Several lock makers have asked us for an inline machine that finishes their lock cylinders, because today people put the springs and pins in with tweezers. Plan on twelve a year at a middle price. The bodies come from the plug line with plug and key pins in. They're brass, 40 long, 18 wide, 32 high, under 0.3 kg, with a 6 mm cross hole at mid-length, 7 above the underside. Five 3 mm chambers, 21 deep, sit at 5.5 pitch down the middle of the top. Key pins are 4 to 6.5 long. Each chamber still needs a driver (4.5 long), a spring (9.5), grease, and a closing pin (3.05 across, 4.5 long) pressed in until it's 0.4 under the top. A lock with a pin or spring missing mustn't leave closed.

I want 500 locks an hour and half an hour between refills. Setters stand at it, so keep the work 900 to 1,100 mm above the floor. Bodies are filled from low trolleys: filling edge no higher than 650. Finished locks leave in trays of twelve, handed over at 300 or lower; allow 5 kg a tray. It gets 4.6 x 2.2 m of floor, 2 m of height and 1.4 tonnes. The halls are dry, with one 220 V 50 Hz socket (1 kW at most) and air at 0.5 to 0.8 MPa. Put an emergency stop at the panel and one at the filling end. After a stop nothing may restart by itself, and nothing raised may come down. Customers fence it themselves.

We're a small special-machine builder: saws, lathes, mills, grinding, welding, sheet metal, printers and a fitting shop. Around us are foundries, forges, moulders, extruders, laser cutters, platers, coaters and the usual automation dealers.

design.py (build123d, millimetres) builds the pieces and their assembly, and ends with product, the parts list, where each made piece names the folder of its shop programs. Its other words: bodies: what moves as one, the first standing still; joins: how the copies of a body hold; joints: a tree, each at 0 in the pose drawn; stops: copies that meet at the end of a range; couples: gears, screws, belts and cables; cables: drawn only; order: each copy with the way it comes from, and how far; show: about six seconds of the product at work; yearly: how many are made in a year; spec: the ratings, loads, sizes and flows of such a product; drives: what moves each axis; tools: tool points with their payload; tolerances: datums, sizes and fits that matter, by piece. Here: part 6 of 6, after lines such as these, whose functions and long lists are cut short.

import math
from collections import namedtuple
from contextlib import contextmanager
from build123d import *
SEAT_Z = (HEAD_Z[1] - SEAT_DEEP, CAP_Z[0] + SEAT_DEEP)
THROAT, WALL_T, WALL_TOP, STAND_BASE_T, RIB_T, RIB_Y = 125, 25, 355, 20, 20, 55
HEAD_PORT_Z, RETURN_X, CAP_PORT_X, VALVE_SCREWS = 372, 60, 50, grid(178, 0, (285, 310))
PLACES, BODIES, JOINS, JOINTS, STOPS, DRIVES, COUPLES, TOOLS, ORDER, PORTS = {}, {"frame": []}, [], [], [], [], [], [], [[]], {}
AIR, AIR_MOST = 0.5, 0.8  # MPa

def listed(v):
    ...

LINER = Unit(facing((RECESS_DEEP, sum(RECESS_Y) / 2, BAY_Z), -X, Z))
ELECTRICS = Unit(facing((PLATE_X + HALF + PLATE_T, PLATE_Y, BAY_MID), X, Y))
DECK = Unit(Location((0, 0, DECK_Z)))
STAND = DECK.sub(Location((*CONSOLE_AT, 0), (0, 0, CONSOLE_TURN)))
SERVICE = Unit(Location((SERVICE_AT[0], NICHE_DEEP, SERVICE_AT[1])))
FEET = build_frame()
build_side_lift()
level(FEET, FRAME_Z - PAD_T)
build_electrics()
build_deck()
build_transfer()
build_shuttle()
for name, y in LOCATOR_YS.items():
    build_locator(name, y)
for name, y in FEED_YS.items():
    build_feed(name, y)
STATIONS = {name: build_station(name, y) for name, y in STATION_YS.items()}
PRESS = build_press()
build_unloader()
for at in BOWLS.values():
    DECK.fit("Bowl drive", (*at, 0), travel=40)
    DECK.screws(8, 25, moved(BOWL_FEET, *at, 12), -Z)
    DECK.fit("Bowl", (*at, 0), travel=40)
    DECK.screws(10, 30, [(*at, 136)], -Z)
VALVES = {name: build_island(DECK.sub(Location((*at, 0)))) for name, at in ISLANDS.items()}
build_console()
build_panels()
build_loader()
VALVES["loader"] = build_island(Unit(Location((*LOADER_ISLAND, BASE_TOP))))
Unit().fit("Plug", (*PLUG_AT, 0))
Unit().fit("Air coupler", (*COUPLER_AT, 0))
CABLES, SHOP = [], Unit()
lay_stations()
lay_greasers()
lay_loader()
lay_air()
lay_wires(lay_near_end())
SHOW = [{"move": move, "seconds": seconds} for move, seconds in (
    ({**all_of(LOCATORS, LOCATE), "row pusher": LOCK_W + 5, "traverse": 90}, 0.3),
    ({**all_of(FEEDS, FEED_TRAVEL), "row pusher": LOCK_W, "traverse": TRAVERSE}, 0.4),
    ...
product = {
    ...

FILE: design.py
    # Supply rails
    #   220 V 10 A: plug, gland, main switch, breaker, terminal strip (3 x 1.5 mm2; earth to studs on the frame, the plate and the switch panel); on to the power supply, and through the contactor to both feeder controllers (0.6 A each).
    #   24 V 10 A: power supply to J1 of the distribution board; fused ways to the safety relay (J2), PLC (J3), PLC extension and all switches (J4) and touch panel (J5).
    #   Safe 24 V 4 A: the safety relay's contacts to J6, and from J7 to the dump valve and the valve outputs' commons on the PLC and its extension: 63 coils of 0.1 A, 36 at a time at most.
    #   Air 0.5 MPa: orange coil, service unit with dump valve, distributor, and a 10 mm hose to each island and to the press valve.
    # Drives: each cylinder has a valve with two coils, two hoses, and a lead from its reed switches to the island's socket; each island has one multicore cable. Inputs / outputs:
    #   near island, 13 / 14: index, side lift, traverse, unloader lift, unloader jaws, press locator, closing pin feed.
    #   middle, 13 / 14: depth with its locator and five probes, both grease slides, both grease shots, pot air with spring drum.   loader, 10 / 10: row pusher, hoist, reach, head, jaws.
    #   insert, 12 / 14: spring and driver, each with its feed and locator, blow air.   far, 13 / 8: key pin with its locator and five probes, seat, shuttle.
    #   PLC, 38 of 40 / 40 of 40: near, middle and loader islands, pressure switch, the safety relay's signal contact; both coils of the press valve; the touch panel on its port.
    #   PLC extension, 31 of 32 / 27 of 32: insert and far islands, two press switches, lift switch, selector, start and halt buttons; both feeder controllers and the tower's three lamps, on a group of J4.
    # No valve drives its cylinder when its coils drop:
    #   5/3 exhaust centre for index, press, shuttle, reach, traverse and row pusher, which lose their force at once. The pusher also backs off the row before a lock is lifted.
    #   A piloted check valve at the press's lower port keeps the air under its piston: the ram stays up, and one stopped on its way up or down can run to the top.
    #   5/3 closed centre for side lift, hoist, loader head, small slides, feeds, locators and grippers, which stay where they are; the grippers keep their lock without air.
    #   After lock-out the buttons on the elbows of these cylinders and of the press let them down and empty them.
    #   The head goes down at 0.2 MPa, through a regulator plate under its valve.   2 x 3/2, shut without current, for grease shots, pot air with spring drum, and blow air.
    # Stop circuit: the console's stop button and the stop station at the magazine lie in series in both channels of the safety relay, which drops the contactor and the safe 24 V:
    #   the bowls stop, and the dump valve lets the air out. The relay closes again only on the reset button, which is wired to it in series with the contactor's mirror contact
    # The bar indexes only with every tool and the shuttle home. The machine has no guard: it needs a fence or light curtain on site, in series with the stop buttons.
    # The key pin probes find a missing lock or key pin, the depth probes a missing driver or spring. Such a lock gets no closing pins, and the machine halts under the red lamp
    #   when it reaches the unloading place, where it is taken out by hand. Every twelfth lock the tray goes down, and is changed for an empty one.
    "cables": CABLES,
    "order": ORDER[0],
    "show": SHOW,
    "spec": {"grams": 1240000, "volts": 220, "watts": 600,
             "loads": [{"in": "Press barrel-1", "bar": 10 * AIR_MOST}],
             "flows": [{"of": "air", "bar": 10 * AIR, "bore": 5,
                        "in": listed(PRESS.point((THROAT - 14, 0, HEAD_PORT_Z))), "out": listed(PRESS.point((RETURN_X, 0, SEAT_Z[0] - 2)))}]},
}
